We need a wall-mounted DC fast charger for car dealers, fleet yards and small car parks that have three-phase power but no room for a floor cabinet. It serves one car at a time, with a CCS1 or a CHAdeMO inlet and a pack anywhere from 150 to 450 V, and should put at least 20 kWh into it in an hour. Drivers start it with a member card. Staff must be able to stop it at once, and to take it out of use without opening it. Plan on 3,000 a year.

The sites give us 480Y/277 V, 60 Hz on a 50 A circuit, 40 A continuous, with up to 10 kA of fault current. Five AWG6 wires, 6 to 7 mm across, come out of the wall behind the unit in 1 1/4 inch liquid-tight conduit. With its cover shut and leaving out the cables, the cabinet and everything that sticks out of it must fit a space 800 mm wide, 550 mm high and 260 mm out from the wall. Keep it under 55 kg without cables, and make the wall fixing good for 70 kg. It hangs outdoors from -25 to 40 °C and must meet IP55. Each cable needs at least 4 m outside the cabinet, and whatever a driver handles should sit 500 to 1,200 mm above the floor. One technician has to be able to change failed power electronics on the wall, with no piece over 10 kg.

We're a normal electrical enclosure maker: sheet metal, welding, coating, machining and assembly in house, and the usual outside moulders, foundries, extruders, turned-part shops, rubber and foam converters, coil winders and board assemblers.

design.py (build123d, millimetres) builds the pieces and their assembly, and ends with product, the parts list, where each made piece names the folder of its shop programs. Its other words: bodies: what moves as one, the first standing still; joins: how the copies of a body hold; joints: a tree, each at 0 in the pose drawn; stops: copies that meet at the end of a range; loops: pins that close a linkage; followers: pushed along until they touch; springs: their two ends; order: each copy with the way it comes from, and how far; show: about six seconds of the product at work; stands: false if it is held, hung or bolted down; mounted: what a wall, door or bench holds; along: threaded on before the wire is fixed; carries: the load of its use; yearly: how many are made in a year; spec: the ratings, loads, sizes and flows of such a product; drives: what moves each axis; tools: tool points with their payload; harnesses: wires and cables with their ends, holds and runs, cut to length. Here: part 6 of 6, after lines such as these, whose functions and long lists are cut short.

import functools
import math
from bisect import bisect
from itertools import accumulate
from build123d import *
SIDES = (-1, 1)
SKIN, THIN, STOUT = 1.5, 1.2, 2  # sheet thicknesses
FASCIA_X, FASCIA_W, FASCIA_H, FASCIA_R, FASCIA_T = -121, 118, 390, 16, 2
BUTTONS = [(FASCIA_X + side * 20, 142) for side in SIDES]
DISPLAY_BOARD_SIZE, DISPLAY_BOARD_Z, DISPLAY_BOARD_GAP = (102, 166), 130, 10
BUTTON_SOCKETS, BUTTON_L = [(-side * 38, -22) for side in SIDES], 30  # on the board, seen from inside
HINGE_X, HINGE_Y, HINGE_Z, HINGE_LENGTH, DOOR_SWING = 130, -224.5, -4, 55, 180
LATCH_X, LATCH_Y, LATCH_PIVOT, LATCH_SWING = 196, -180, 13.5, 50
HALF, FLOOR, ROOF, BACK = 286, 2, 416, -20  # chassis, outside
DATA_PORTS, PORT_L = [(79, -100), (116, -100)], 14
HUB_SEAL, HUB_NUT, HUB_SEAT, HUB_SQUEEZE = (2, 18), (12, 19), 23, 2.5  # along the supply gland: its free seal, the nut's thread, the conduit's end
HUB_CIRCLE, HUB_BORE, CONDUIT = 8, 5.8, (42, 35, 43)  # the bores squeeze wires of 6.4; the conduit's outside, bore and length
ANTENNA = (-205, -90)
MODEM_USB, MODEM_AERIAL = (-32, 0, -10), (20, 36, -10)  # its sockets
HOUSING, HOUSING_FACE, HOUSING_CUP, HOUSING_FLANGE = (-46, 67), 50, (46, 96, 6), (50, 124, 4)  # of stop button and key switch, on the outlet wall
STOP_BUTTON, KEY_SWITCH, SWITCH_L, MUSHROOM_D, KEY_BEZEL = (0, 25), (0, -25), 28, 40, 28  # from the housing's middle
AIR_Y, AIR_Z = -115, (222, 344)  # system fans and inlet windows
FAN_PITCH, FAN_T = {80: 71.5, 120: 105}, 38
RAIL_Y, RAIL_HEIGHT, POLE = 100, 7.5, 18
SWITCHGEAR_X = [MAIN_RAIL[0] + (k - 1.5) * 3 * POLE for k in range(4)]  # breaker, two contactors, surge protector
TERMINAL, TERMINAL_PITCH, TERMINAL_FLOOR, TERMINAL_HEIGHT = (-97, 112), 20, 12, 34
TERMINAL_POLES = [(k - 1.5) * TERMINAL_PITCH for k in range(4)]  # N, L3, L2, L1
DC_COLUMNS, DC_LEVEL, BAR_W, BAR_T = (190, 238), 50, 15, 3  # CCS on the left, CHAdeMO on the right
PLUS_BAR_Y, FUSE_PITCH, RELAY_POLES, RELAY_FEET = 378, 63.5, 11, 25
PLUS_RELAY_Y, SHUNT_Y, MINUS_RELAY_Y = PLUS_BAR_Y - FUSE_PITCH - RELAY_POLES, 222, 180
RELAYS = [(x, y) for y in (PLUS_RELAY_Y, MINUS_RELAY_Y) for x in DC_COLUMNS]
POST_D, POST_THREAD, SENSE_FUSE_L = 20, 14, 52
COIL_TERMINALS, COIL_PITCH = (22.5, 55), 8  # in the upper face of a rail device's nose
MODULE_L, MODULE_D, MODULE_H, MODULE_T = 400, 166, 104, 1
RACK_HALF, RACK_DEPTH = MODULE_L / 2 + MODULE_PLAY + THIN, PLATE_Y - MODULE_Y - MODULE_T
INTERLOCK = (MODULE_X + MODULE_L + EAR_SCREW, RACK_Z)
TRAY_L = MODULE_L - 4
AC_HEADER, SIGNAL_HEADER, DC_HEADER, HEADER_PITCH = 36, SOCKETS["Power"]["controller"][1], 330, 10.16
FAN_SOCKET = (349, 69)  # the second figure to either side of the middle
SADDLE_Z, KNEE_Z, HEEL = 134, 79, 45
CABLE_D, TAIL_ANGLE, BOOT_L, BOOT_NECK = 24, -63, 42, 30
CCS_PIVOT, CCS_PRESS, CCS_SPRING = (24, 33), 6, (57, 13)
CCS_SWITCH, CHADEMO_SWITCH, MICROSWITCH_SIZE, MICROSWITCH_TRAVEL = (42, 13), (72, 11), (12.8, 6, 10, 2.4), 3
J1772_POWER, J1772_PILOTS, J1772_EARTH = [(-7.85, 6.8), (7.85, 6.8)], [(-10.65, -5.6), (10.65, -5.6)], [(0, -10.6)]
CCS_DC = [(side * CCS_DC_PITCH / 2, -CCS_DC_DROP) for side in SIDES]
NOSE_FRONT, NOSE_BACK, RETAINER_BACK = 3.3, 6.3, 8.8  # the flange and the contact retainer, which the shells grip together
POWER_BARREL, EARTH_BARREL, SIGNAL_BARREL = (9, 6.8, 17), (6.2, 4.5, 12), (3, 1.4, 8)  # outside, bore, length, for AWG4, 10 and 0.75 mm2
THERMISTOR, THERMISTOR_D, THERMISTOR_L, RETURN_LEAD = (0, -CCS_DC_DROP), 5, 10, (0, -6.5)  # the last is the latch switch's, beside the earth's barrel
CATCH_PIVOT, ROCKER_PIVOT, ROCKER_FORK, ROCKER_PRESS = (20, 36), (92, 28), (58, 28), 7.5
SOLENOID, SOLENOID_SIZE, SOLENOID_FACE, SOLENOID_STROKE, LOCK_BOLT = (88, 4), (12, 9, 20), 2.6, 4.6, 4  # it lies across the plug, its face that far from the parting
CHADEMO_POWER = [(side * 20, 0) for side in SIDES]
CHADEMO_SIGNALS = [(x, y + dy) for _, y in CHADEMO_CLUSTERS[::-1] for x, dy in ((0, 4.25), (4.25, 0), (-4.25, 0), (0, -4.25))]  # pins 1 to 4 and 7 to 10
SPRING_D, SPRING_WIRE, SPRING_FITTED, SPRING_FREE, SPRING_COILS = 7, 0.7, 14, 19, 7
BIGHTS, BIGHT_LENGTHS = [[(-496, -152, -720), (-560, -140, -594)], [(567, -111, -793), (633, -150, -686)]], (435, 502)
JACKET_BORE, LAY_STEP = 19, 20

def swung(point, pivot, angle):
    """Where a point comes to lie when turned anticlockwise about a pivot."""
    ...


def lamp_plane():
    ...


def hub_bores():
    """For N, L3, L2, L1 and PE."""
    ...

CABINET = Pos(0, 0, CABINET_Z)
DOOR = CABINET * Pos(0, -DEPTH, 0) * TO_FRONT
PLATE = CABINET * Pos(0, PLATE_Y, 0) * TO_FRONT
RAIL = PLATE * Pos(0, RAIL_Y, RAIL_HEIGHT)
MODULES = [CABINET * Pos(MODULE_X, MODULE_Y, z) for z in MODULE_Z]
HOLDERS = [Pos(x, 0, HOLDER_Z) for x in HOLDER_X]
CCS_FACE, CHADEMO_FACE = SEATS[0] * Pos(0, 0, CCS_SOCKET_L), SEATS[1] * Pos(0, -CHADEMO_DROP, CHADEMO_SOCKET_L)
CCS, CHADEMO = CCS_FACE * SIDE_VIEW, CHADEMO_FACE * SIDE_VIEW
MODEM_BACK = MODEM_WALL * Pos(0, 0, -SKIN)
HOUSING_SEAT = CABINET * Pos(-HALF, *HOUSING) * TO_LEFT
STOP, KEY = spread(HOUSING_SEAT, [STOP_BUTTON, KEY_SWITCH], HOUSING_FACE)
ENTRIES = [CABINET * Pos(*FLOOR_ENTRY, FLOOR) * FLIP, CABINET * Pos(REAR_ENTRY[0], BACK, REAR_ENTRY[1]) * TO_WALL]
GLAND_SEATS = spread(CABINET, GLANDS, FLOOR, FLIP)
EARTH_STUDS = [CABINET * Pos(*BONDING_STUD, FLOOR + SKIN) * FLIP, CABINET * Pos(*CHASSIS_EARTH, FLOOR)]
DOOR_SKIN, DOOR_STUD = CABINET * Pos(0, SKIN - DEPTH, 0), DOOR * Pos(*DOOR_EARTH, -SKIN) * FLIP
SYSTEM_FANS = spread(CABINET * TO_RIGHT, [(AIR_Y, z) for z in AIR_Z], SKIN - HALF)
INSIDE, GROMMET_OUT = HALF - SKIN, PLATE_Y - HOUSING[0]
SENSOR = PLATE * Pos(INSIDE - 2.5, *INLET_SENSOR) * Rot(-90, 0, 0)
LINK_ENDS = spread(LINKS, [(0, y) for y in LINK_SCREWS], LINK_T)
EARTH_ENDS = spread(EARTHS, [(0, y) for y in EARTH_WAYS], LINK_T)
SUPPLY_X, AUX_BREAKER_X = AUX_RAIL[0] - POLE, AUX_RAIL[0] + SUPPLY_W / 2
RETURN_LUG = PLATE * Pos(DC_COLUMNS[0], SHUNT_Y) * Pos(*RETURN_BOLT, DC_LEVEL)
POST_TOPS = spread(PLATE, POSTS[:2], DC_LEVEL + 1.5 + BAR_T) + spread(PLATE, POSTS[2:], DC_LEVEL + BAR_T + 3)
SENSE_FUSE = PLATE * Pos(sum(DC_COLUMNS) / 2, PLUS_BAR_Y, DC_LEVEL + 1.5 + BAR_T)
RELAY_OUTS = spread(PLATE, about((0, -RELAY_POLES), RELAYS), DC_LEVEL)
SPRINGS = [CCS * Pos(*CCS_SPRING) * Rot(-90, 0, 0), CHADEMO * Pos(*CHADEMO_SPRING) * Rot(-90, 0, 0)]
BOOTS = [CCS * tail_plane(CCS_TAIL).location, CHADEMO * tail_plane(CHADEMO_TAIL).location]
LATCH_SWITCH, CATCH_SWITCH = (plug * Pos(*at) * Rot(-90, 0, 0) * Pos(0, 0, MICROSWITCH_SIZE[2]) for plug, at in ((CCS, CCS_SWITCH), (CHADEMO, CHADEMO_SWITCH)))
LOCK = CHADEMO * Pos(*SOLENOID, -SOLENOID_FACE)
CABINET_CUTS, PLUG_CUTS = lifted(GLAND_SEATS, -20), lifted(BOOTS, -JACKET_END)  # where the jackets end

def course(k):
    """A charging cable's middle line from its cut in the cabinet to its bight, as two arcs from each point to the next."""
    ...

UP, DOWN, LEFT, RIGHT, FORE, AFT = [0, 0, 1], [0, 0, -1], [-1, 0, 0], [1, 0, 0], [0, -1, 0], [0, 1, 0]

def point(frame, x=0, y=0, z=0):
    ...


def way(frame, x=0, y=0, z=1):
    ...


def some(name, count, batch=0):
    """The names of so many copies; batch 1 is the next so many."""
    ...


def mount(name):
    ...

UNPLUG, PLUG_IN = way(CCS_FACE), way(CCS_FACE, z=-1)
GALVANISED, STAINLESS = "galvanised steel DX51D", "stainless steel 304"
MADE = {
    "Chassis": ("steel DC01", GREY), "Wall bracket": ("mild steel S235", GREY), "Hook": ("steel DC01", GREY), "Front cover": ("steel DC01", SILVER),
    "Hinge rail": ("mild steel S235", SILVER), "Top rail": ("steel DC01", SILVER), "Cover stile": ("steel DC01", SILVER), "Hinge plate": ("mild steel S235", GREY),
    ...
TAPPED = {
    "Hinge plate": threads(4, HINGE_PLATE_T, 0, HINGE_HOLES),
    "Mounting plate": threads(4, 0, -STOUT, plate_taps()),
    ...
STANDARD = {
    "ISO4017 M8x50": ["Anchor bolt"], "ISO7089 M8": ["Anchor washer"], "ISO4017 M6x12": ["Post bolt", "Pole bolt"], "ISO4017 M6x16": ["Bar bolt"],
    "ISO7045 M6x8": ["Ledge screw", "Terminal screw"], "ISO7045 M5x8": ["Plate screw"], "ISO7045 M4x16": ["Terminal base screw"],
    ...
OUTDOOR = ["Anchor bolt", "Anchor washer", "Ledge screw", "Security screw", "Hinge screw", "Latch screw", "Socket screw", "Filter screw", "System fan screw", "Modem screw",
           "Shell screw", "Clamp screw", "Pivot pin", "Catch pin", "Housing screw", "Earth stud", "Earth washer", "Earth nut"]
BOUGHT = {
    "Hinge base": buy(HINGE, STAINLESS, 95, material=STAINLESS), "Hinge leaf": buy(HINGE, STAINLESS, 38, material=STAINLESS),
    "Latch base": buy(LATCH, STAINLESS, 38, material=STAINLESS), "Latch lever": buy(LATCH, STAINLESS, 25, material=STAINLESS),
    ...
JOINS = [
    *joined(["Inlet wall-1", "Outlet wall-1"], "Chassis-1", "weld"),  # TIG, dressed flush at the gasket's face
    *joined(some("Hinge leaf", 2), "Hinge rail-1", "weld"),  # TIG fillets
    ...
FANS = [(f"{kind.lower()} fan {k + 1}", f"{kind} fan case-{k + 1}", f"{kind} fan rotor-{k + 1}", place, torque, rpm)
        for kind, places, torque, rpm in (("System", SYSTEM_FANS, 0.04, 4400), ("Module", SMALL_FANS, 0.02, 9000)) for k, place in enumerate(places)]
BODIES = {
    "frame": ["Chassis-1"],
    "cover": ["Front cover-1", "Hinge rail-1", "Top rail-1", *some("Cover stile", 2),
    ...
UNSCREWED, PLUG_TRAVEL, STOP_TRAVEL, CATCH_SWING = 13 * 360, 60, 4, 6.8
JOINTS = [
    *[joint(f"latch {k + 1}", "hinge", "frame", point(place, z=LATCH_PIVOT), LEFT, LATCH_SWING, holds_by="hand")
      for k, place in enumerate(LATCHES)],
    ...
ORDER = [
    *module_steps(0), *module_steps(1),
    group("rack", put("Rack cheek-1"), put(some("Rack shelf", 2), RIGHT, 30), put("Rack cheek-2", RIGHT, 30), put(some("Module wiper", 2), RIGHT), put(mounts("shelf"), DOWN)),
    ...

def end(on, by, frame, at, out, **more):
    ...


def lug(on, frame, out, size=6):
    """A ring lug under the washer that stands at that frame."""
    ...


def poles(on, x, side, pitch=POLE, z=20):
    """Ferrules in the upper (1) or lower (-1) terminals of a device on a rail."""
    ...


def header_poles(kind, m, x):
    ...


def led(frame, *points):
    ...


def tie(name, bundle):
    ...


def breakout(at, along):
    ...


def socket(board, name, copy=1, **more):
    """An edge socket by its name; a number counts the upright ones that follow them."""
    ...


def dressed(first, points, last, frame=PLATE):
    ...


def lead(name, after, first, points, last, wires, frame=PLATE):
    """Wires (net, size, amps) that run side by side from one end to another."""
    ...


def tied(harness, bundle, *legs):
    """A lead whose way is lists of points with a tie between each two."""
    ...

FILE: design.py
def charging_cable(k, kind, cores, cabinet_tails, plug_tails):
    """The cores run unbroken from the relays to the plug: in the jacket that lies at rest, then in the bight that flexes. A tail is (nets, end, points, frame)."""
    jacket, line, inward = f"{kind} cable-1", course(k), way(BOOTS[k], z=-1)
    steps, pins = round(line.length / LAY_STEP), {net: pin for pin, net in enumerate(cores, 1)}
    lay = [{"at": point(Pos(line @ (i / steps))), "along": way(Location(), *(line % (i / steps)))} for i in range(1, steps + 1)]
    ends = {"bight": {"by": "strip", **lay[-1]}, "plug": {"by": "strip", "body": f"{kind.lower()} plug", "at": point(PLUG_CUTS[k]), "along": inward}}
    holds = {"cabinet": {"at": point(CABINET_CUTS[k], z=-8), "along": DOWN}, "gland": {"by": jacket, **lay[0]}, "coil": {"by": jacket, **lay[-2]},
             "boot": {"by": f"Cable boot-{k + 1}", "at": point(BOOTS[k], z=18), "along": inward}}
    runs = [dressed("cabinet", [], "gland"), dressed("gland", [station["at"] for station in lay[1:-2]], "coil", Location()), dressed("coil", [], "bight"),
            ["bight", BIGHT_LENGTHS[k], *led(CABINET, *BIGHTS[k]), "boot", 42, "plug"]]
    wires = []
    for fork, strip, tails, when in (("cabinet", "bight", cabinet_tails, {"after": WIRED}), ("plug", "plug", plug_tails, {})):
        for nets, terminal, points, frame in tails:
            name = " ".join([fork, *nets[:2]])
            ends[name] = {**terminal, **when}
            runs.append(dressed(fork, points, name, frame))
            wires += [[net, f"{strip}.{pins[net]}", f"{name}.{i}", *cores[net]] for i, net in enumerate(nets, 1)]
    return {"name": f"{kind} cable", "after": f"Jacket seal-{k + 1}", "ends": ends, "holds": holds, "runs": runs, "wires": wires,
            "cables": [{"kind": f"{len(cores)}-core PUR cable, black", "d": CABLE_D, "from": "bight", "to": "plug"}]}


def with_can_pair(harness, points, cut):
    """CAN runs in a screened twisted pair, from the board's socket to a cut close behind its two pins. The screen is earthed at the board alone."""
    ways = {(net, start.split(".")[0]): (start.split(".")[1], *stop.split(".")) for net, start, stop, *_ in harness["wires"] if net in CAN_PAIR}
    board, pins = ways["CANH", "bight"][1], [ways[net, "plug"][1] for net in CAN_PAIR]
    screen, pair = str(len(CHADEMO_CORES) + 1), {"kind": "2x0.5 screened twisted pair", "d": 5.5}
    return {**harness, "ends": {**harness["ends"], "pair": {**harness["ends"]["plug"], **cut}},
            "runs": [*[{**run, "via": ["pair", 0, *run["via"][-2:]]} if "via" in run and run["via"][-1] in pins else run for run in harness["runs"]], dressed("plug", points, "pair", CHADEMO)],
            "wires": [*[wire for wire in harness["wires"] if wire[0] not in CAN_PAIR],
                      *[[net, f"pair.{k}", f"{pin}.1", f"0.5 mm2 {CAN_PAIR[net]}", 0.05] for k, (net, pin) in enumerate(zip(CAN_PAIR, pins), 1)]],
            "cables": [{**harness["cables"][0], "kind": "11-core PUR cable with a twisted pair, black"},
                       {**pair, "from": "bight", "to": board, "cores": [*[[net, *ways[net, "bight"][::2], colour, 0.05] for net, colour in CAN_PAIR.items()],
                                                                        ["GND", screen, str(len(CHADEMO_SOCKET_NETS)), "grey", 0]]},
                       {**pair, "from": "plug", "to": "pair", "cores": [*[[net, ways[net, "plug"][0], str(k), colour, 0.05] for k, (net, colour) in enumerate(CAN_PAIR.items(), 1)],
                                                                        ["GND", screen, "3", "grey", 0]]}]}


def barrel(copy, face, place, sizes):
    return end(copy, "solder", face, (*place, NOSE_BACK + sizes[2]), UP)


PHASES = (("L1", "brown"), ("L2", "orange"), ("L3", "yellow"))
SITE_LENGTHS = (81, 69, 68, 79, 71)
PLUS, MINUS, SIGNAL = "AWG4 silicone red", "AWG4 silicone black", "0.75 mm2 white"
EARTH, BOND = "10 mm2 silicone green-yellow", "4 mm2 silicone green-yellow"
CCS_SIGNALS = ("CP", "NTC1", "NTC2", "PP")
CHADEMO_PINS = ("START1", None, "ENABLE", "PROXIMITY", "CANH", "CANL", "START2")  # pins 2 to 4 and 7 to 10; pin 1 is the earth, and pin 3 has no wire
CHADEMO_LINES, CHADEMO_LOCK = tuple(filter(None, CHADEMO_PINS)), ("LOCK+", "LOCK-")
CHADEMO_SOCKET_NETS, CAN_PAIR = (*CHADEMO_LINES, *CHADEMO_LOCK, "GND"), {"CANH": "yellow", "CANL": "green"}  # the socket's last pin takes the pair's screen
CCS_CORES = {"CCS+": (PLUS, 65), "CCS-": (MINUS, 65), "PE": (EARTH, 0), **{net: (SIGNAL, 0.01) for net in CCS_SIGNALS}}
CHADEMO_CORES = {"CHA+": (PLUS, 60), "CHA-": (MINUS, 60), "PE": ("0.75 mm2 green-yellow", 0), **{net: (SIGNAL, 0.5) for net in CHADEMO_LINES + CHADEMO_LOCK}}
PANEL_LINK, SENSE_NETS = ("+5V_PANEL", "GND", "RS485_A", "RS485_B"), ("DC-", "SHUNT", "DC+")
CONTACTOR_NETS = (*[net for k in (1, 2) for net in ("COILS", f"CONTACTOR{k}", f"MIRROR{k}", "GND")], "SURGE", "GND")
SWITCH_NETS = ("LOOP", "KEY_OK", "KEY_OK", "STOP_OK")
RELAY_NETS = [net for k in range(1, 5) for net in ("COILS", f"RELAY{k}", f"WELD{k}", "GND")]


def button_nets(k):
    return f"KEY{k}", "GND", f"LAMP{k}_A", f"LAMP{k}_K"


def fan_wires(k):
    return [("+24V_FANS", "AWG24 red", 1), ("GND", "AWG24 black", 1), (f"TACH{k}", "AWG24 yellow", 0.01), ("FAN_PWM", "AWG24 blue", 0.01)]


def bus_wires(plus, amps):
    return [(plus, "AWG20 red", amps), ("GND", "AWG20 black", amps), ("BUS_H", "AWG24 yellow", 0.05), ("BUS_L", "AWG24 green", 0.05)]


def module_fan_lead(m, k):
    side = SIDES[k]
    return lead(f"Module {m + 1} fan {k + 1}", f"Module fan screw-{8 * m + 1}",
                end(f"Module fan case-{2 * m + k + 1}", "lead", MODULES[m], (TRAY_L - MODULE_T - FAN_T, MODULE_D / 2 + side * 69, 87), (-1, 0, -2)),
                [(FAN_SOCKET[0], MODULE_D / 2 + side * FAN_SOCKET[1], 71)],
                socket("Power", k + 1, m + 1), fan_wires(k + 1), MODULES[m])


def site_supply(k):
    """The installer's wires come out of their conduit and go under the lower screws of the terminal block, and to the earth bar."""
    net, colour, amps = (("N", "white", 1), *[(*phase, 33) for phase in PHASES[::-1]], ("PE", "green-yellow", 0))[k]
    bore, bar = ENTRIES[1] * Pos(*hub_bores()[k]), [*some("Terminal link", 4), "Earth bar-1"][k]
    return {"name": f"Site {net}", "after": "Supply conduit-1",
            "ends": {"wall": {"by": "open", "at": point(bore, z=HUB_SEAT + CONDUIT[2]), "out": FORE}, "lug": lug(bar, (LINK_ENDS + EARTH_ENDS)[2 * k], (0, -1))},
            "holds": {"seal": {"by": "Supply seal-1", "at": point(bore, z=sum(HUB_SEAL) / 2), "along": FORE}},
            "runs": [dressed("wall", [], "seal"), ["seal", SITE_LENGTHS[k], "lug"]],
            "wires": [[net, "wall.1", "lug.1", f"AWG6 600 V {colour}", amps]]}


def mains_lead(k):
    """The three phases arch over each other from the terminal block to the breaker."""
    (net, colour), start, stop = PHASES[k], POLE_X[3 - k], SWITCHGEAR_X[0] + (k - 1) * POLE
    arch = [(start + (stop - start) * (i + 1) / (k + 1), 166, 22 + 14 * k) for i in range(k)]
    return lead(f"Mains {net}", "Terminal screw-1", lug(f"Terminal link-{4 - k}", LINK_ENDS[7 - 2 * k], (0, 1)), [(start, 164, 22), *arch, (stop, 166, 27.5)],
                poles("Main breaker-1", stop, 1), [(net, f"10 mm2 silicone {colour}", 32)])


def module_feed(m, before, behind, above=None):
    """Screwed into its contactor before the board carrier covers that, and tied under the rack, the upper one also on the outlet wall. The wire bears the breaker's 50 A."""
    harness = lead(f"Module {m + 1} feed", RAIL_WIRED, poles(f"Input contactor-{m + 1}", SWITCHGEAR_X[m + 1], 1), [],
                   {**header_poles("AC", m, AC_HEADER - HEADER_PITCH / 2), "after": WIRED},
                   [(f"M{m + 1} {net}", f"6 mm2 silicone {colour}", 16) for net, colour in PHASES])
    return tied(harness, 11.5, before, f"shelf{m + 3}", behind, *(("outlet2", above) if above else ()))


def switch_pair(out, mate):
    return {"by": "JST SM 4", "at": point(PLATE, -274, 128, GROMMET_OUT), "out": out, "row": FORE, "mates": mate}


def switch_leads():
    """They come with the switch housing, and get their plug once they are through the grommet."""
    switches = (("key", KEY, -1), ("stop", STOP, 1))
    return {"name": "Switch leads", "after": mount("outlet1"),
            "ends": {**{name: end(f"{name.title()} switch-1", "lead", frame, (0, -side * 11, 6 - SWITCH_L), (0, -side, 0)) for name, frame, side in switches},
                     "plug": {**switch_pair(DOWN, "Supply loom.housing"), "fitted_in_place": True}},
            "holds": {"outside": breakout((-301, HOUSING[1], GROMMET_OUT), RIGHT), "tie": tie("outlet1", 3.8)},
            "runs": [*[dressed(name, [(0, side * 3, 27)], "outside", HOUSING_SEAT) for name, _, side in switches],
                     dressed("outside", [(-272, HOUSING[1], GROMMET_OUT), (-274, 78, GROMMET_OUT)], "tie"), dressed("tie", [], "plug")],
            "wires": [[net, f"plug.{pin}", far, "AWG22 orange", 1.4] for pin, (net, far) in enumerate(zip(SWITCH_NETS, ("key.1", "key.2", "stop.1", "stop.2")), 1)]}


def supply_loom():
    """System fans, 24 V, key and stop switch share the way under the rack's front edge."""
    return {"name": "Supply loom", "after": BOARDS_IN,
            "ends": {**{f"fan{k}": end(f"System fan case-{k}", "lead", fan, (-59.5, 0, FAN_T / 2), (-1, -1, 0)) for k, fan in enumerate(SYSTEM_FANS, 1)},
                     "housing": switch_pair(UP, "Switch leads.plug"), "source": poles("Auxiliary supply-1", SUPPLY_X, 1, 8, 80),
                     "fans": socket("Controller", "fans"), "supply": socket("Controller", "supply"), "switches": socket("Interface", "switches")},
            "holds": {"fan fork": breakout((-265.5, 190, 156), FORE), "meet": breakout((-186, 166, 98), (0, 1, 2)), "trunk": breakout((-178, 166.5, 150), RIGHT),
                      "shelf1": tie("shelf1", 7.5), "shelf2": tie("shelf2", 7.5), "boards": breakout((40, 166.5, 150), RIGHT)},
            "runs": [dressed("fan1", [(-265.5, 211, 156)], "fan fork"), dressed("fan2", [(-263, 326, 160), (-263, 215, 161)], "fan fork"),
                     dressed("fan fork", [(-265.5, 168, 156), (-225, 169, 152), (-198, 170, 150)], "trunk"),
                     dressed("housing", [(-274, 153, GROMMET_OUT + 1), (-232, 153, 70), (-192, 153, 74)], "meet"),
                     dressed("source", [(-216, 162, 87.5), (-196, 162, 88)], "meet"), dressed("meet", [(-190, 168, 140)], "trunk"),
                     dressed("trunk", [], "shelf1"), {**dressed("shelf1", [], "shelf2"), "cover": "ties"}, dressed("shelf2", [], "boards"),
                     dressed("boards", [(58, 162, 134)], "switches"), dressed("boards", [(78, 164, 152)], "fans"), dressed("boards", [(95, 168, 148)], "supply")],
            "wires": [*[[net, f"fan{k + 1}.{i}", f"fans.{4 * k + i}", size, amps] for k in (0, 1) for i, (net, size, amps) in enumerate(fan_wires(k + 1), 1)],
                      ["+24V", "source.1", "supply.1", "AWG16 red", 9], ["GND", "source.2", "supply.2", "AWG16 black", 9],
                      *[[net, f"switches.{pin}", f"housing.{pin}", "AWG22 orange", 1.4] for pin, net in enumerate(SWITCH_NETS, 1)]]}


def module_bus():
    """Each module has its own fused 24 V; the CAN pair runs from the first on to the second."""
    pins = [("bus.1", "bus.2", "bus.3", "bus.6"), ("bus.4", "bus.5", "m1.3", "m1.4")]
    return {"name": "Module bus", "after": WIRED, "ends": {"bus": socket("Controller", "modules"), **{f"m{m}": socket("Power", "controller", m, out=FORE) for m in (1, 2)}},
            "holds": {"fork": breakout((46, 184, 188), AFT)},
            "runs": [dressed("bus", [(60, 155, 162), (48, 168, 187)], "fork"), dressed("fork", [(50, 194, 190), (60, 191, 190)], "m1"),
                     {**dressed("fork", [(44, 280, 188), (60, 297, 191)], "m2"), "cover": "twisted"}],
            "wires": [[net, pin, f"m{m}.{k}", size, amps] for m in (1, 2)
                      for k, (pin, (net, size, amps)) in enumerate(zip(pins[m - 1], bus_wires(f"+24V_M{m}>+24V", 2.3)), 1)]}


def contactor_loom():
    """Coils and mirror contacts of both contactors, and the surge protector's contact."""
    devices = {"k1": ("Input contactor-1", 4), "k2": ("Input contactor-2", 4), "surge": ("Surge protector-1", 2)}
    terminals = [f"{name}.{k + 1}" for name, (_, count) in devices.items() for k in range(count)]
    return {"name": "Contactor loom", "after": RAIL_WIRED,
            "ends": {"board": socket("Interface", "contactors", after="Board spacer-1"),
                     **{name: end(copy, "ferrule", RAIL, (x, *COIL_TERMINALS), AFT, row=RIGHT, pitch=COIL_PITCH) for (name, (copy, _)), x in zip(devices.items(), SWITCHGEAR_X[1:])}},
            "holds": {"fork": breakout((81, 149, 88), UP)},
            "runs": [*[dressed(name, [(x, 146, 63), (81, 149, 72)], "fork") for name, x in zip(devices, SWITCHGEAR_X[1:])], dressed("fork", [(81, 156, 131)], "board")],
            "wires": [[net, f"board.{pin}", terminal, "AWG22 blue", 0.2] for pin, (net, terminal) in enumerate(zip(CONTACTOR_NETS, terminals), 1)]}

def relay_loom():
    """The leads of the four DC relays' coils and mirror contacts gather between their columns."""
    middle, sides = sum(DC_COLUMNS) / 2, (1, -1, 1, -1)
    return {"name": "Relay loom", "after": "Relay screw-1",
            "ends": {"board": socket("Interface", "relays", after="Board spacer-1"),
                     **{f"k{k}": end(f"DC relay-{k}", "lead", PLATE, (*swung((x, y - 20), (x, y), 45 * side), 12), (side, -1, 0)) for k, ((x, y), side) in enumerate(zip(RELAYS, sides), 1)}},
            "holds": {"upper": breakout((middle, 262, 8), FORE), "plate": tie("plate", 6.8), "lower": breakout((middle, 152, 12), FORE)},
            "runs": [dressed("k1", [], "upper"), dressed("k2", [], "upper"), dressed("upper", [], "plate"), dressed("plate", [], "lower"), dressed("k3", [], "lower"), dressed("k4", [], "lower"),
                     {**dressed("lower", [(212, 143, 16), (184, 145, 24), (184, 154, 50), (184, 156, 118), (111, 160, 124)], "board"), "cover": "ties"}],
            "wires": [[net, f"board.{pin + 1}", f"k{pin // 4 + 1}.{pin % 4 + 1}", f"AWG24 {('red', 'black', 'white', 'grey')[pin % 4]}", 0.25] for pin, net in enumerate(RELAY_NETS)]}


def sense_loom():
    """Both sides of the shunt, and the plus bar through its fuse."""
    middle = sum(DC_COLUMNS) / 2
    return {"name": "DC sense", "after": BOARDS_IN,
            "ends": {"board": socket("Interface", "sense"), "bar": end("Sense fuse-1", "spring", SENSE_FUSE, (0, 0, SENSE_FUSE_L), UP),
                     "shunt": end("Shunt-1", "solder", PLATE, (middle, SHUNT_Y, DC_LEVEL + BAR_T + 3), UP, row=RIGHT, pitch=24)},
            "holds": {"fork": breakout((175, 208, 88), (0, -1, 1))},
            "runs": [{**dressed("shunt", [(middle, SHUNT_Y, 74), (178, 224, 74)], "fork"), "cover": "twisted"}, dressed("bar", [(middle, PLUS_BAR_Y, 122), (174, 360, 118), (174, 235, 78)], "fork"),
                     dressed("fork", [(174, 164, 134), (149, 160, 135)], "board")],
            "wires": [[SENSE_NETS[pin - 1], f"board.{pin}", far, f"0.5 mm2 600 V {colour}", 0.001] for pin, far, colour in ((1, "shunt.1", "black"), (2, "shunt.2", "grey"), (3, "bar.1", "red"))]}


def port(name, plug, k):
    return end(f"{name} port-1", plug, CABINET, (*DATA_PORTS[k], FLOOR + PORT_L), UP, row=RIGHT)


def patch(name, kind, d, first, via, last, after=None):
    """A ready-made cable."""
    return {"name": f"{name} cable", "after": after or BOARDS_IN, "ends": {"a": first, "b": last}, "holds": {stop: tie(stop, d) for stop in via if isinstance(stop, str)},
            "runs": [["a", *via, "b"]], "cables": [{"kind": kind, "d": d, "from": "a", "to": "b"}]}


RAIL_WIRED, BOARDS_IN, WIRED, CLOSED = "Modem screw-1", "Controller screw-1", "Module screw-1", "Hinge screw-1"
POLE_X = [TERMINAL[0] + x for x in TERMINAL_POLES]
STAR_POINT, RETURN_SEAT = EARTH_STUDS[1] * Pos(0, 0, SKIN), RETURN_LUG * Pos(0, 0, BAR_T)
HARNESSES = [
    *[site_supply(k) for k in range(5)], *[mains_lead(k) for k in range(3)],
    lead("Auxiliary N", "Terminal screw-1", lug("Terminal link-1", LINK_ENDS[1], (0, 1)), [(POLE_X[0], 158, 21), (AUX_BREAKER_X + POLE / 2, 158, 27.5)],
         poles("Auxiliary breaker-1", AUX_BREAKER_X + POLE / 2, 1), [("N", "2.5 mm2 600 V white", 1)]),
    lead("Auxiliary L3", "Terminal screw-1", lug("Terminal screw-4", LINK_ENDS[3] * Pos(0, 0, 1.6), (0, 1)), [(POLE_X[1], 168, 22), (AUX_BREAKER_X - POLE / 2, 168, 27.5)],
         poles("Auxiliary breaker-1", AUX_BREAKER_X - POLE / 2, 1), [("L3", "2.5 mm2 600 V yellow", 1)]),
    lead("Auxiliary supply", "Terminal screw-1", poles("Auxiliary breaker-1", AUX_BREAKER_X, -1), [(AUX_BREAKER_X, 36, 27.5), (SUPPLY_X, 36, 87.5)],
         poles("Auxiliary supply-1", SUPPLY_X, -1, 8, 80), [("AUX L", "1.5 mm2 600 V black", 1), ("AUX N", "1.5 mm2 600 V white", 1)]),
    module_feed(0, [(SWITCHGEAR_X[1], 164, 27.5), (SWITCHGEAR_X[1], 165, 80)], [(-207, 165, 80), (-207, 161, 189), (-207, 195, 189)]),
    module_feed(1, [(SWITCHGEAR_X[2], 164, 27.5), (SWITCHGEAR_X[2], 165, 110)],
                [(-120, 165, 110), (-170, 149, 116), (-250, 140, 122), (-273, 140, 169)], [(-273, 330, 169), (-232, 338, 184), (-207, 330, 189), (-207, 303, 189)]),  # round the first module's ear
    *[lead(f"Module {m + 1} {net}", WIRED, header_poles("DC", m, DC_HEADER + side * HEADER_PITCH / 2), points, terminal, [(net, f"10 mm2 silicone {colour}", 33)])
      for m, net, side, colour, points, terminal in [
          (0, "DC+", -1, "red", [(87, 195, 191), (110, 228, 190), (264, 228, 170), (264, 352, 130), (264, 352, 58)], lug("Plus bar-1", POST_TOPS[1], (1, -1))),
          (1, "DC+", -1, "red", [(87, 303, 191), (110, 336, 190), (214, 350, 185), (214, 350, 58)], lug("Plus bar-1", POST_TOPS[0], (6, -7))),
          (0, "DC-", 1, "black", [(97, 195, 191), (230, 195, 185), (264, 205, 120), (264, 246, 105), (264, 246, 54)], lug("Pole bolt-9", RETURN_SEAT, (1, 0))),
          (1, "DC-", 1, "black", [(97, 303, 191), (213, 303, 185), (213, 282, 120), (213, 282, 56)], lug("Pole bolt-9", RETURN_SEAT, (0, 1)))]],
    lead("Chassis earth", "Plate screw-1", lug("Earth bar-1", EARTH_ENDS[3], (0, 1)), [(-268, 40, 11), (-268, 22, 50), (-208, 9, 48)], lug("Earth stud-2", STAR_POINT, (-1, 1)), [("PE", EARTH, 0)]),
    tied(lead("Earth link", "Plate screw-1", lug("Earth bar-1", EARTH_ENDS[1], (-1, -1)), [], lug("Earth bar-2", EARTH_ENDS[4], (-1, -2)), [("PE", EARTH, 0)]),
         6.5, [(-160, 17, 14)], "floor1", [], "floor2", [(208, 13, 24), (226, 48, 12)]),
    lead("Surge earth", RAIL_WIRED, poles("Surge protector-1", SWITCHGEAR_X[3], 1), [(155, 162, 27.5), (155, 162, 75), (176, 146, 95), (268, 140, 45), (268, 136, 11)],
         lug("Earth bar-2", EARTH_ENDS[7], (1, 0)), [("PE", "6 mm2 silicone green-yellow", 0)]),
    *[tied(lead(f"Module {m + 1} earth", WIRED, lug("Earth stud-2", STAR_POINT, out), [], header_poles("AC", m, AC_HEADER + 1.5 * HEADER_PITCH), [("PE", BOND, 0)]), 4.8, *legs)
      for m, (out, *legs) in enumerate([((-1, 0), [(-202, 7, 80), (-202, 30, 116), (-198, 135, 132), (-187, 150, 189), (-187, 195, 189)]),
                                        ((-1, -1), [(-192, 7, 102), (-192, 30, 126), (-215, 95, 150), (-278, 120, 179)], "outlet3",
                                         [(-278, 348, 179), (-215, 354, 182), (-187, 335, 189), (-187, 303, 189)])])],
    {"name": "Cover earth", "after": CLOSED, "runs": [["stud", 250, *led(PLATE, (-172, 14, 130), (-200, 22, 168), (-256, 36, 172), (-245, 60, 186)), "cover"]], "wires": [["PE", "stud.1", "cover.1", BOND]],
     "ends": {"stud": lug("Earth stud-2", STAR_POINT, (0, -1)), "cover": lug("Cover earth stud-1", DOOR_STUD * Pos(0, 0, STOUT), (-1, 0), 4)}},
    *[module_fan_lead(m, k) for m in (0, 1) for k in (0, 1)],
    switch_leads(), supply_loom(), module_bus(), contactor_loom(), relay_loom(), sense_loom(),
    {**lead("Interface link", BOARDS_IN, socket("Controller", "interface", keyed="wired pin to pin, so that it works either way round"), [], socket("Interface", "controller"),
           bus_wires("+24V_LINK>+24V", 2.5)),
     "runs": [{**dressed("a", [(20, 113, 158), (20, 113, 136)], "b"), "cover": "twisted"}]},
    lead("Interlock", WIRED, end("Interlock switch-1", "lead", PLATE, (INTERLOCK[0] + 13.5, INTERLOCK[1] - 7, RACK_DEPTH + 7), FORE), [(189.5, 160, 176), (202, 128, 152), (202, 117, 135)],
         socket("Interface", "interlock"), [("STOP_OK", "AWG22 orange", 1.4), ("COILS", "AWG22 orange", 1.4)]),
    lead("Inlet sensor", BOARDS_IN, end("Inlet sensor-1", "lead", SENSOR, (0, 0, 0), DOWN), [(281, 125, 148), (250, 110, 160)], socket("Controller", "inlet"),
         [("INLET_NTC", "AWG26 white", 0.001), ("GND", "AWG26 black", 0.001)]),
    {"name": "Display link", "after": CLOSED, "ends": {"a": socket("Controller", "display"), "b": socket("Display", "controller")},
     "holds": {name: tie(name, 4) for name in ("sill", "cover1", "cover2")},
     "runs": [["a", 89, *led(PLATE, (120, 13, 168)), "sill", 250, *led(PLATE, (232, 18, 180), (262, 46, 176), (232, 77, 186)), "cover1", 141, "cover2", 104, "b"]],
     "cables": [{"kind": "4x0.14 screened flex cable", "d": 4, "from": "a", "to": "b", "cores": [
         [net, str(pin), str(pin), colour, amps] for pin, (net, colour, amps) in enumerate(zip(PANEL_LINK, ("red", "black", "white", "blue"), (0.5, 0.5, 0.05, 0.05)), 1)]}]},
    *[lead(f"Button {k}", "Display screw-1", end(f"Button body-{k}", "lead", DOOR, (x, y, FASCIA_T - BUTTON_L), DOWN), [(x, y - 4, -40), (FASCIA_X - across, DISPLAY_BOARD_Z + up, -36)],
           socket("Display", k), [(net, f"AWG26 {colour}", 0.02) for net, colour in zip(button_nets(k), ("white", "black", "red", "blue"))], DOOR)
      for k, ((x, y), (across, up)) in enumerate(zip(BUTTONS, BUTTON_SOCKETS), 1)],
    patch("Ethernet", "Cat6", 4.5, port("Ethernet", "RJ45", 0), [81, "carrier1", 150, *led(PLATE, (0, 62, 111), (-24, 58, 138))], socket("Controller", "ethernet", out=LEFT)),
    patch("USB", "USB cable", 4, port("USB", "USB-A", 1), [120, "carrier2", 120, *led(PLATE, (0, 86, 111), (-18, 80, 136))], socket("Controller", "usb")),
    patch("Modem", "USB cable", 4, end("Modem-1", "USB-C", MODEM_BACK, MODEM_USB, LEFT, row=UP), [100, *led(PLATE, (262, 82, 152))], socket("Controller", "modem")),
    patch("Antenna", "coax", 2.8, end("Antenna-1", "lead", CABINET, (*ANTENNA, ROOF - 12), (2, 0, -1)),
          [70, "roof1", 121, "roof2", 121, "roof3", 121, "roof4", 120, "inlet1", 126, "inlet2", 95], end("Modem-1", "SMA", MODEM_BACK, MODEM_AERIAL, AFT), "Modem screw-1"),
    charging_cable(0, "CCS", CCS_CORES, [
        (["CCS+"], lug("DC relay-1", RELAY_OUTS[0], (0, -1)), [(212, 120, 135), (196, 215, 100), (190, 258, 66)], PLATE),
        (["CCS-"], lug("DC relay-3", RELAY_OUTS[2], (1, -2)), [(212, 85, 120), (208, 125, 72)], PLATE),
        (["PE"], lug("Earth bar-2", EARTH_ENDS[5], (-1, 0)), [(240, 90, 135), (250, 97, 45), (208, 97, 45), (208, 97, 11)], PLATE),
        (CCS_SIGNALS, socket("Interface", "ccs"), [(212, 60, 134)], PLATE)], [
        *[([net], barrel(f"CCS power contact-{k + 1}", CCS_FACE, CCS_DC[k], POWER_BARREL), [(198, -54, -5 * side), (143, -17, -5 * side), (105, -12, -6 * side), (48, -40.5, -13.5 * side)], CCS)
          for k, (net, side) in enumerate(zip(("CCS+", "CCS-"), SIDES))],
        (["PE"], barrel("CCS earth contact-1", CCS_FACE, J1772_EARTH[0], EARTH_BARREL), [(203, -48, 0), (146, -10, 0), (105, -4, 0), (60, -10.6, 0)], CCS),
        (["CP"], barrel("CCS pilot contact-2", CCS_FACE, J1772_PILOTS[1], SIGNAL_BARREL), [(203, -46, -6), (146, -9, -7), (105, -2, -8), (50, -5.6, -10.6)], CCS),
        (["PP"], end("Latch switch-1", "lead", CCS, (CCS_SWITCH[0], 17, 3), UP), [(203, -46, 6), (146, -9, 7), (105, -2, 8), (76, 15.5, 12), (CCS_SWITCH[0], 16.5, 12)], CCS),
        (["NTC1", "NTC2"], end("Plug thermistor-1", "solder", CCS_FACE, (*THERMISTOR, NOSE_BACK + THERMISTOR_L), UP, row=RIGHT, pitch=2.3), [(194, -61, 0), (140, -25, 0), (105, -20, 0), (45, -40.5, 0)], CCS)]),
    lead("Proximity", "Jacket seal-1", barrel("CCS pilot contact-1", CCS_FACE, J1772_PILOTS[0], SIGNAL_BARREL), [(33, -5.6, 10.6), (31, 17, 2)],
         end("Latch switch-1", "lead", CCS, (CCS_SWITCH[0] - 6.4, 17, 2), LEFT, after="Latch switch-1"), [("PP", "AWG24 white", 0.02)], CCS),
    lead("Proximity return", "Jacket seal-1", end("CCS earth contact-1", "solder", CCS_FACE, (*RETURN_LEAD, NOSE_BACK + 8), UP), [(33, RETURN_LEAD[1], 0), (31, 17, -2)],
         end("Latch switch-1", "lead", CCS, (CCS_SWITCH[0] - 6.4, 17, -2), LEFT, after="Latch switch-1"), [("PE", "AWG24 green-yellow", 0.02)], CCS),
    with_can_pair(charging_cable(1, "CHAdeMO", CHADEMO_CORES, [
        (["CHA+"], lug("DC relay-2", RELAY_OUTS[1], (0, -1)), [(232, 120, 88), (238, 215, 88), (238, 258, 64)], PLATE),
        (["CHA-"], lug("DC relay-4", RELAY_OUTS[3], (0, -1)), [(228, 85, 66), (237, 130, 56)], PLATE),
        (["PE"], lug("Earth bar-2", EARTH_ENDS[6], (-1, 0)), [(216, 62, 62), (212, 85, 30), (212, 111, 28), (212, 111, 10)], PLATE),
        (CHADEMO_LINES + CHADEMO_LOCK, socket("Interface", "chademo"), [(219, 50, 76), (256, 74, 102), (232, 100, 134)], PLATE)], [
        *[([net], barrel(f"CHAdeMO power pin-{k + 1}", CHADEMO_FACE, CHADEMO_POWER[k], POWER_BARREL), [(149, -69, -5 * side), (108, -44, -7 * side), (46, 0, -20 * side)], CHADEMO)
          for k, (net, side) in enumerate(zip(("CHA+", "CHA-"), SIDES))],
        *[([net], barrel(pin, CHADEMO_FACE, (x, y), SIGNAL_BARREL), [(143, -80, 0), (106, -48, 0), (62, -18, 0), (38, y, -x)], CHADEMO)
          for net, pin, (x, y) in zip(("PE", *CHADEMO_PINS), ("CHAdeMO earth pin-1", *some("CHAdeMO signal pin", 7)), CHADEMO_SIGNALS) if net],
        (["LOCK+"], end("Catch switch-1", "lead", CATCH_SWITCH, (-6.4, -2, -6), LEFT), [(147, -76, 2), (108, -41, 2), (55, -4, 2), (55, 15, 2)], CHADEMO),
        (["LOCK-"], end("Lock solenoid-1", "lead", LOCK, (3, -SOLENOID_SIZE[1] / 2, -3), FORE), [(147, -76, 0), (108, -41, 0), (91, -14, -5)], CHADEMO),
        (CHADEMO_LOCK[::-1], end("Charge lamp-1", "lead", CHADEMO * lamp_plane().location, (0, 0, -10), DOWN), [(156, -75, 3), (158, -74, 11), (169, -80, 13), (190, -78, 9), (213, -75, 0)], CHADEMO)]),
        [(159, -77, 0), (106, -49, 0)], {"at": point(CHADEMO, 66, -20), "along": way(CHADEMO, -4, 3, 0)}),
    lead("Lock link", "Lock solenoid-1", end("Catch switch-1", "lead", CATCH_SWITCH, (-6.4, 2, -6), LEFT), [(59, 15, -2), (59, -2, -3), (85, -10, -5)],
         end("Lock solenoid-1", "lead", LOCK, (-3, -SOLENOID_SIZE[1] / 2, -3), FORE), [("LATCHED", "AWG24 red", 0.2)], CHADEMO),
]

product = {
    "name": "Wall-mounted 25 kW DC vehicle charger",
    "yearly": 3000,
    "pieces": {
        **{name: {"folder": name.lower().replace(" ", "_"), "material": material, "finish": finish, **({"threads": TAPPED[name]} if name in TAPPED else {})}
           for name, (material, finish) in MADE.items()},
        **{name: {"bought": standard, **({"finish": STAINLESS} if name in OUTDOOR else {})} for standard, names in STANDARD.items() for name in names},
        **BOUGHT,
    },
    "bodies": BODIES,
    "joins": JOINS,
    "joints": JOINTS,
    "stops": [
        {"joint": "cover", "at": DOOR_SWING, "between": ["Hinge leaf-1", "Hinge base-1"]},
        *[{"joint": f"latch {k}", "at": at, "between": [f"Latch lever-{k}", f"Latch base-{k}"]} for k in (1, 2) for at in (0, LATCH_SWING)],
        *[{"joint": "ccs latch", "at": at, "between": ["CCS latch-1", "CCS right shell-1"]} for at in (0, CCS_PRESS)],
        *[{"joint": "chademo button", "at": at, "between": ["CHAdeMO button-1", "CHAdeMO right shell-1"]} for at in (0, ROCKER_PRESS)],
        {"joint": "ccs plug", "at": 0, "between": ["CCS right shell-1", "CCS socket-1"]},
        {"joint": "chademo plug", "at": 0, "between": ["CHAdeMO right shell-1", "CHAdeMO socket-1"]},
    ],
    "loops": [{"between": ["chademo button", "chademo catch"], "type": "slot", "at": point(CHADEMO, *ROCKER_FORK), "axis": RIGHT, "along": UNPLUG}],
    "followers": [{"joint": "latch switch", "between": ["Latch switch plunger-1", "CCS latch-1"], "toward": -1},
                  {"joint": "catch switch", "between": ["Catch switch plunger-1", "CHAdeMO button-1"], "toward": 1}],
    "springs": [{"copy": f"Latch spring-{k + 1}", "from": [plug, point(SPRINGS[k])], "to": [lever, point(SPRINGS[k], z=SPRING_FITTED)]}
                for k, (plug, lever) in enumerate((("ccs plug", "ccs latch"), ("chademo plug", "chademo button")))],
    "drives": [*[{"joint": name, "by": [case, rotor], "rated": torque, "peak": 2 * torque, "speed": 6 * rpm, "brake": False} for name, case, rotor, _, torque, rpm in FANS],
               {"joint": "chademo lock", "by": ["Lock solenoid-1", "Lock plunger-1"], "rated": 1, "peak": 3, "speed": 100, "brake": False}],
    "tools": [{"on": f"Holder back-{k + 1}", "at": point(holder, 0, -45, SADDLE_Z), "payload_kg": 6} for k, holder in enumerate(HOLDERS)],
    "carries": [{"on": ["Chassis-1"], "newtons": 330}],  # with the cabinet's own weight, the 80 kg that the wall fixing is rated for
    "order": ORDER,
    "harnesses": HARNESSES,
    "show": [
        {"move": {"key": 90, "orange button": 2, "blue button": 2}, "seconds": 0.4},
        {"move": {"orange button": 0, "blue button": 0, "ccs latch": CCS_PRESS, "chademo button": ROCKER_PRESS}, "seconds": 0.4},
        {"move": {"ccs plug": PLUG_TRAVEL, "chademo plug": PLUG_TRAVEL}, "seconds": 0.9},
        {"move": {"ccs latch": 0, "chademo button": 0}, "seconds": 0.3},
        {"move": {"chademo lock": SOLENOID_STROKE}, "seconds": 0.2},
        {"light": True, "seconds": 0.3},
        {"move": {name: 1440 for name, *_ in FANS}, "seconds": 1, "steady": True},
        {"move": {"stop button": STOP_TRAVEL, **{f"security screw {k}": UNSCREWED for k in (1, 2)}}, "seconds": 0.4},
        {"move": {f"latch {k}": LATCH_SWING for k in (1, 2)}, "seconds": 0.4},
        {"move": {"cover": DOOR_SWING, **{name: 2520 for name, *_ in FANS}}, "seconds": 2},
        {"move": {"main breaker": 60, "auxiliary breaker": 60}, "seconds": 0.5},
    ],
    "stands": False,
    "mounted": ["Wall bracket-1", *some("Holder back", 2), *some("Anchor bolt", 8)],
    "spec": {
        "grams": 57500,
        "volts": 480, "amps": 40, "hz": 60, "ka": 10, "watts": 25000, "watts_lost": 1600, "cooling": "forced air", "ip": "IP55",
        "mates": [["CCS nose-1", "J1772 connector", point(CCS_FACE), PLUG_IN], ["Main rail-1", "DIN rail"], ["Main breaker-1", "DIN foot"], ["Comb busbar-1", "comb"],
                  ["Chassis-1", "gland hole M50", point(ENTRIES[0]), DOWN], ["Chassis-1", "gland hole M40", point(GLAND_SEATS[0]), DOWN],
                  ["Chassis-1", "gland hole M25", point(CABINET, *DATA_PORTS[0], FLOOR), DOWN], ["Cable gland-1", "gland M40"],
                  ["Switch housing-1", "22 mm hole", point(STOP), LEFT], ["Transformer core-1", "ETD core 59"], ["Transformer bobbin-1", "ETD bobbin 59"]],
        "flows": [{"of": "air", "in": point(CABINET, HALF + 30, AIR_Y, AIR_Z[0]), "out": point(CABINET, -HALF - 30, AIR_Y, AIR_Z[0])}],  # between the louvres and the filters
        "swap": {"pull": FORE, "grip": "Module handle-1", "release": "its leads, and four screws in the module's ears", "live": False, "tools": True},
    },
}
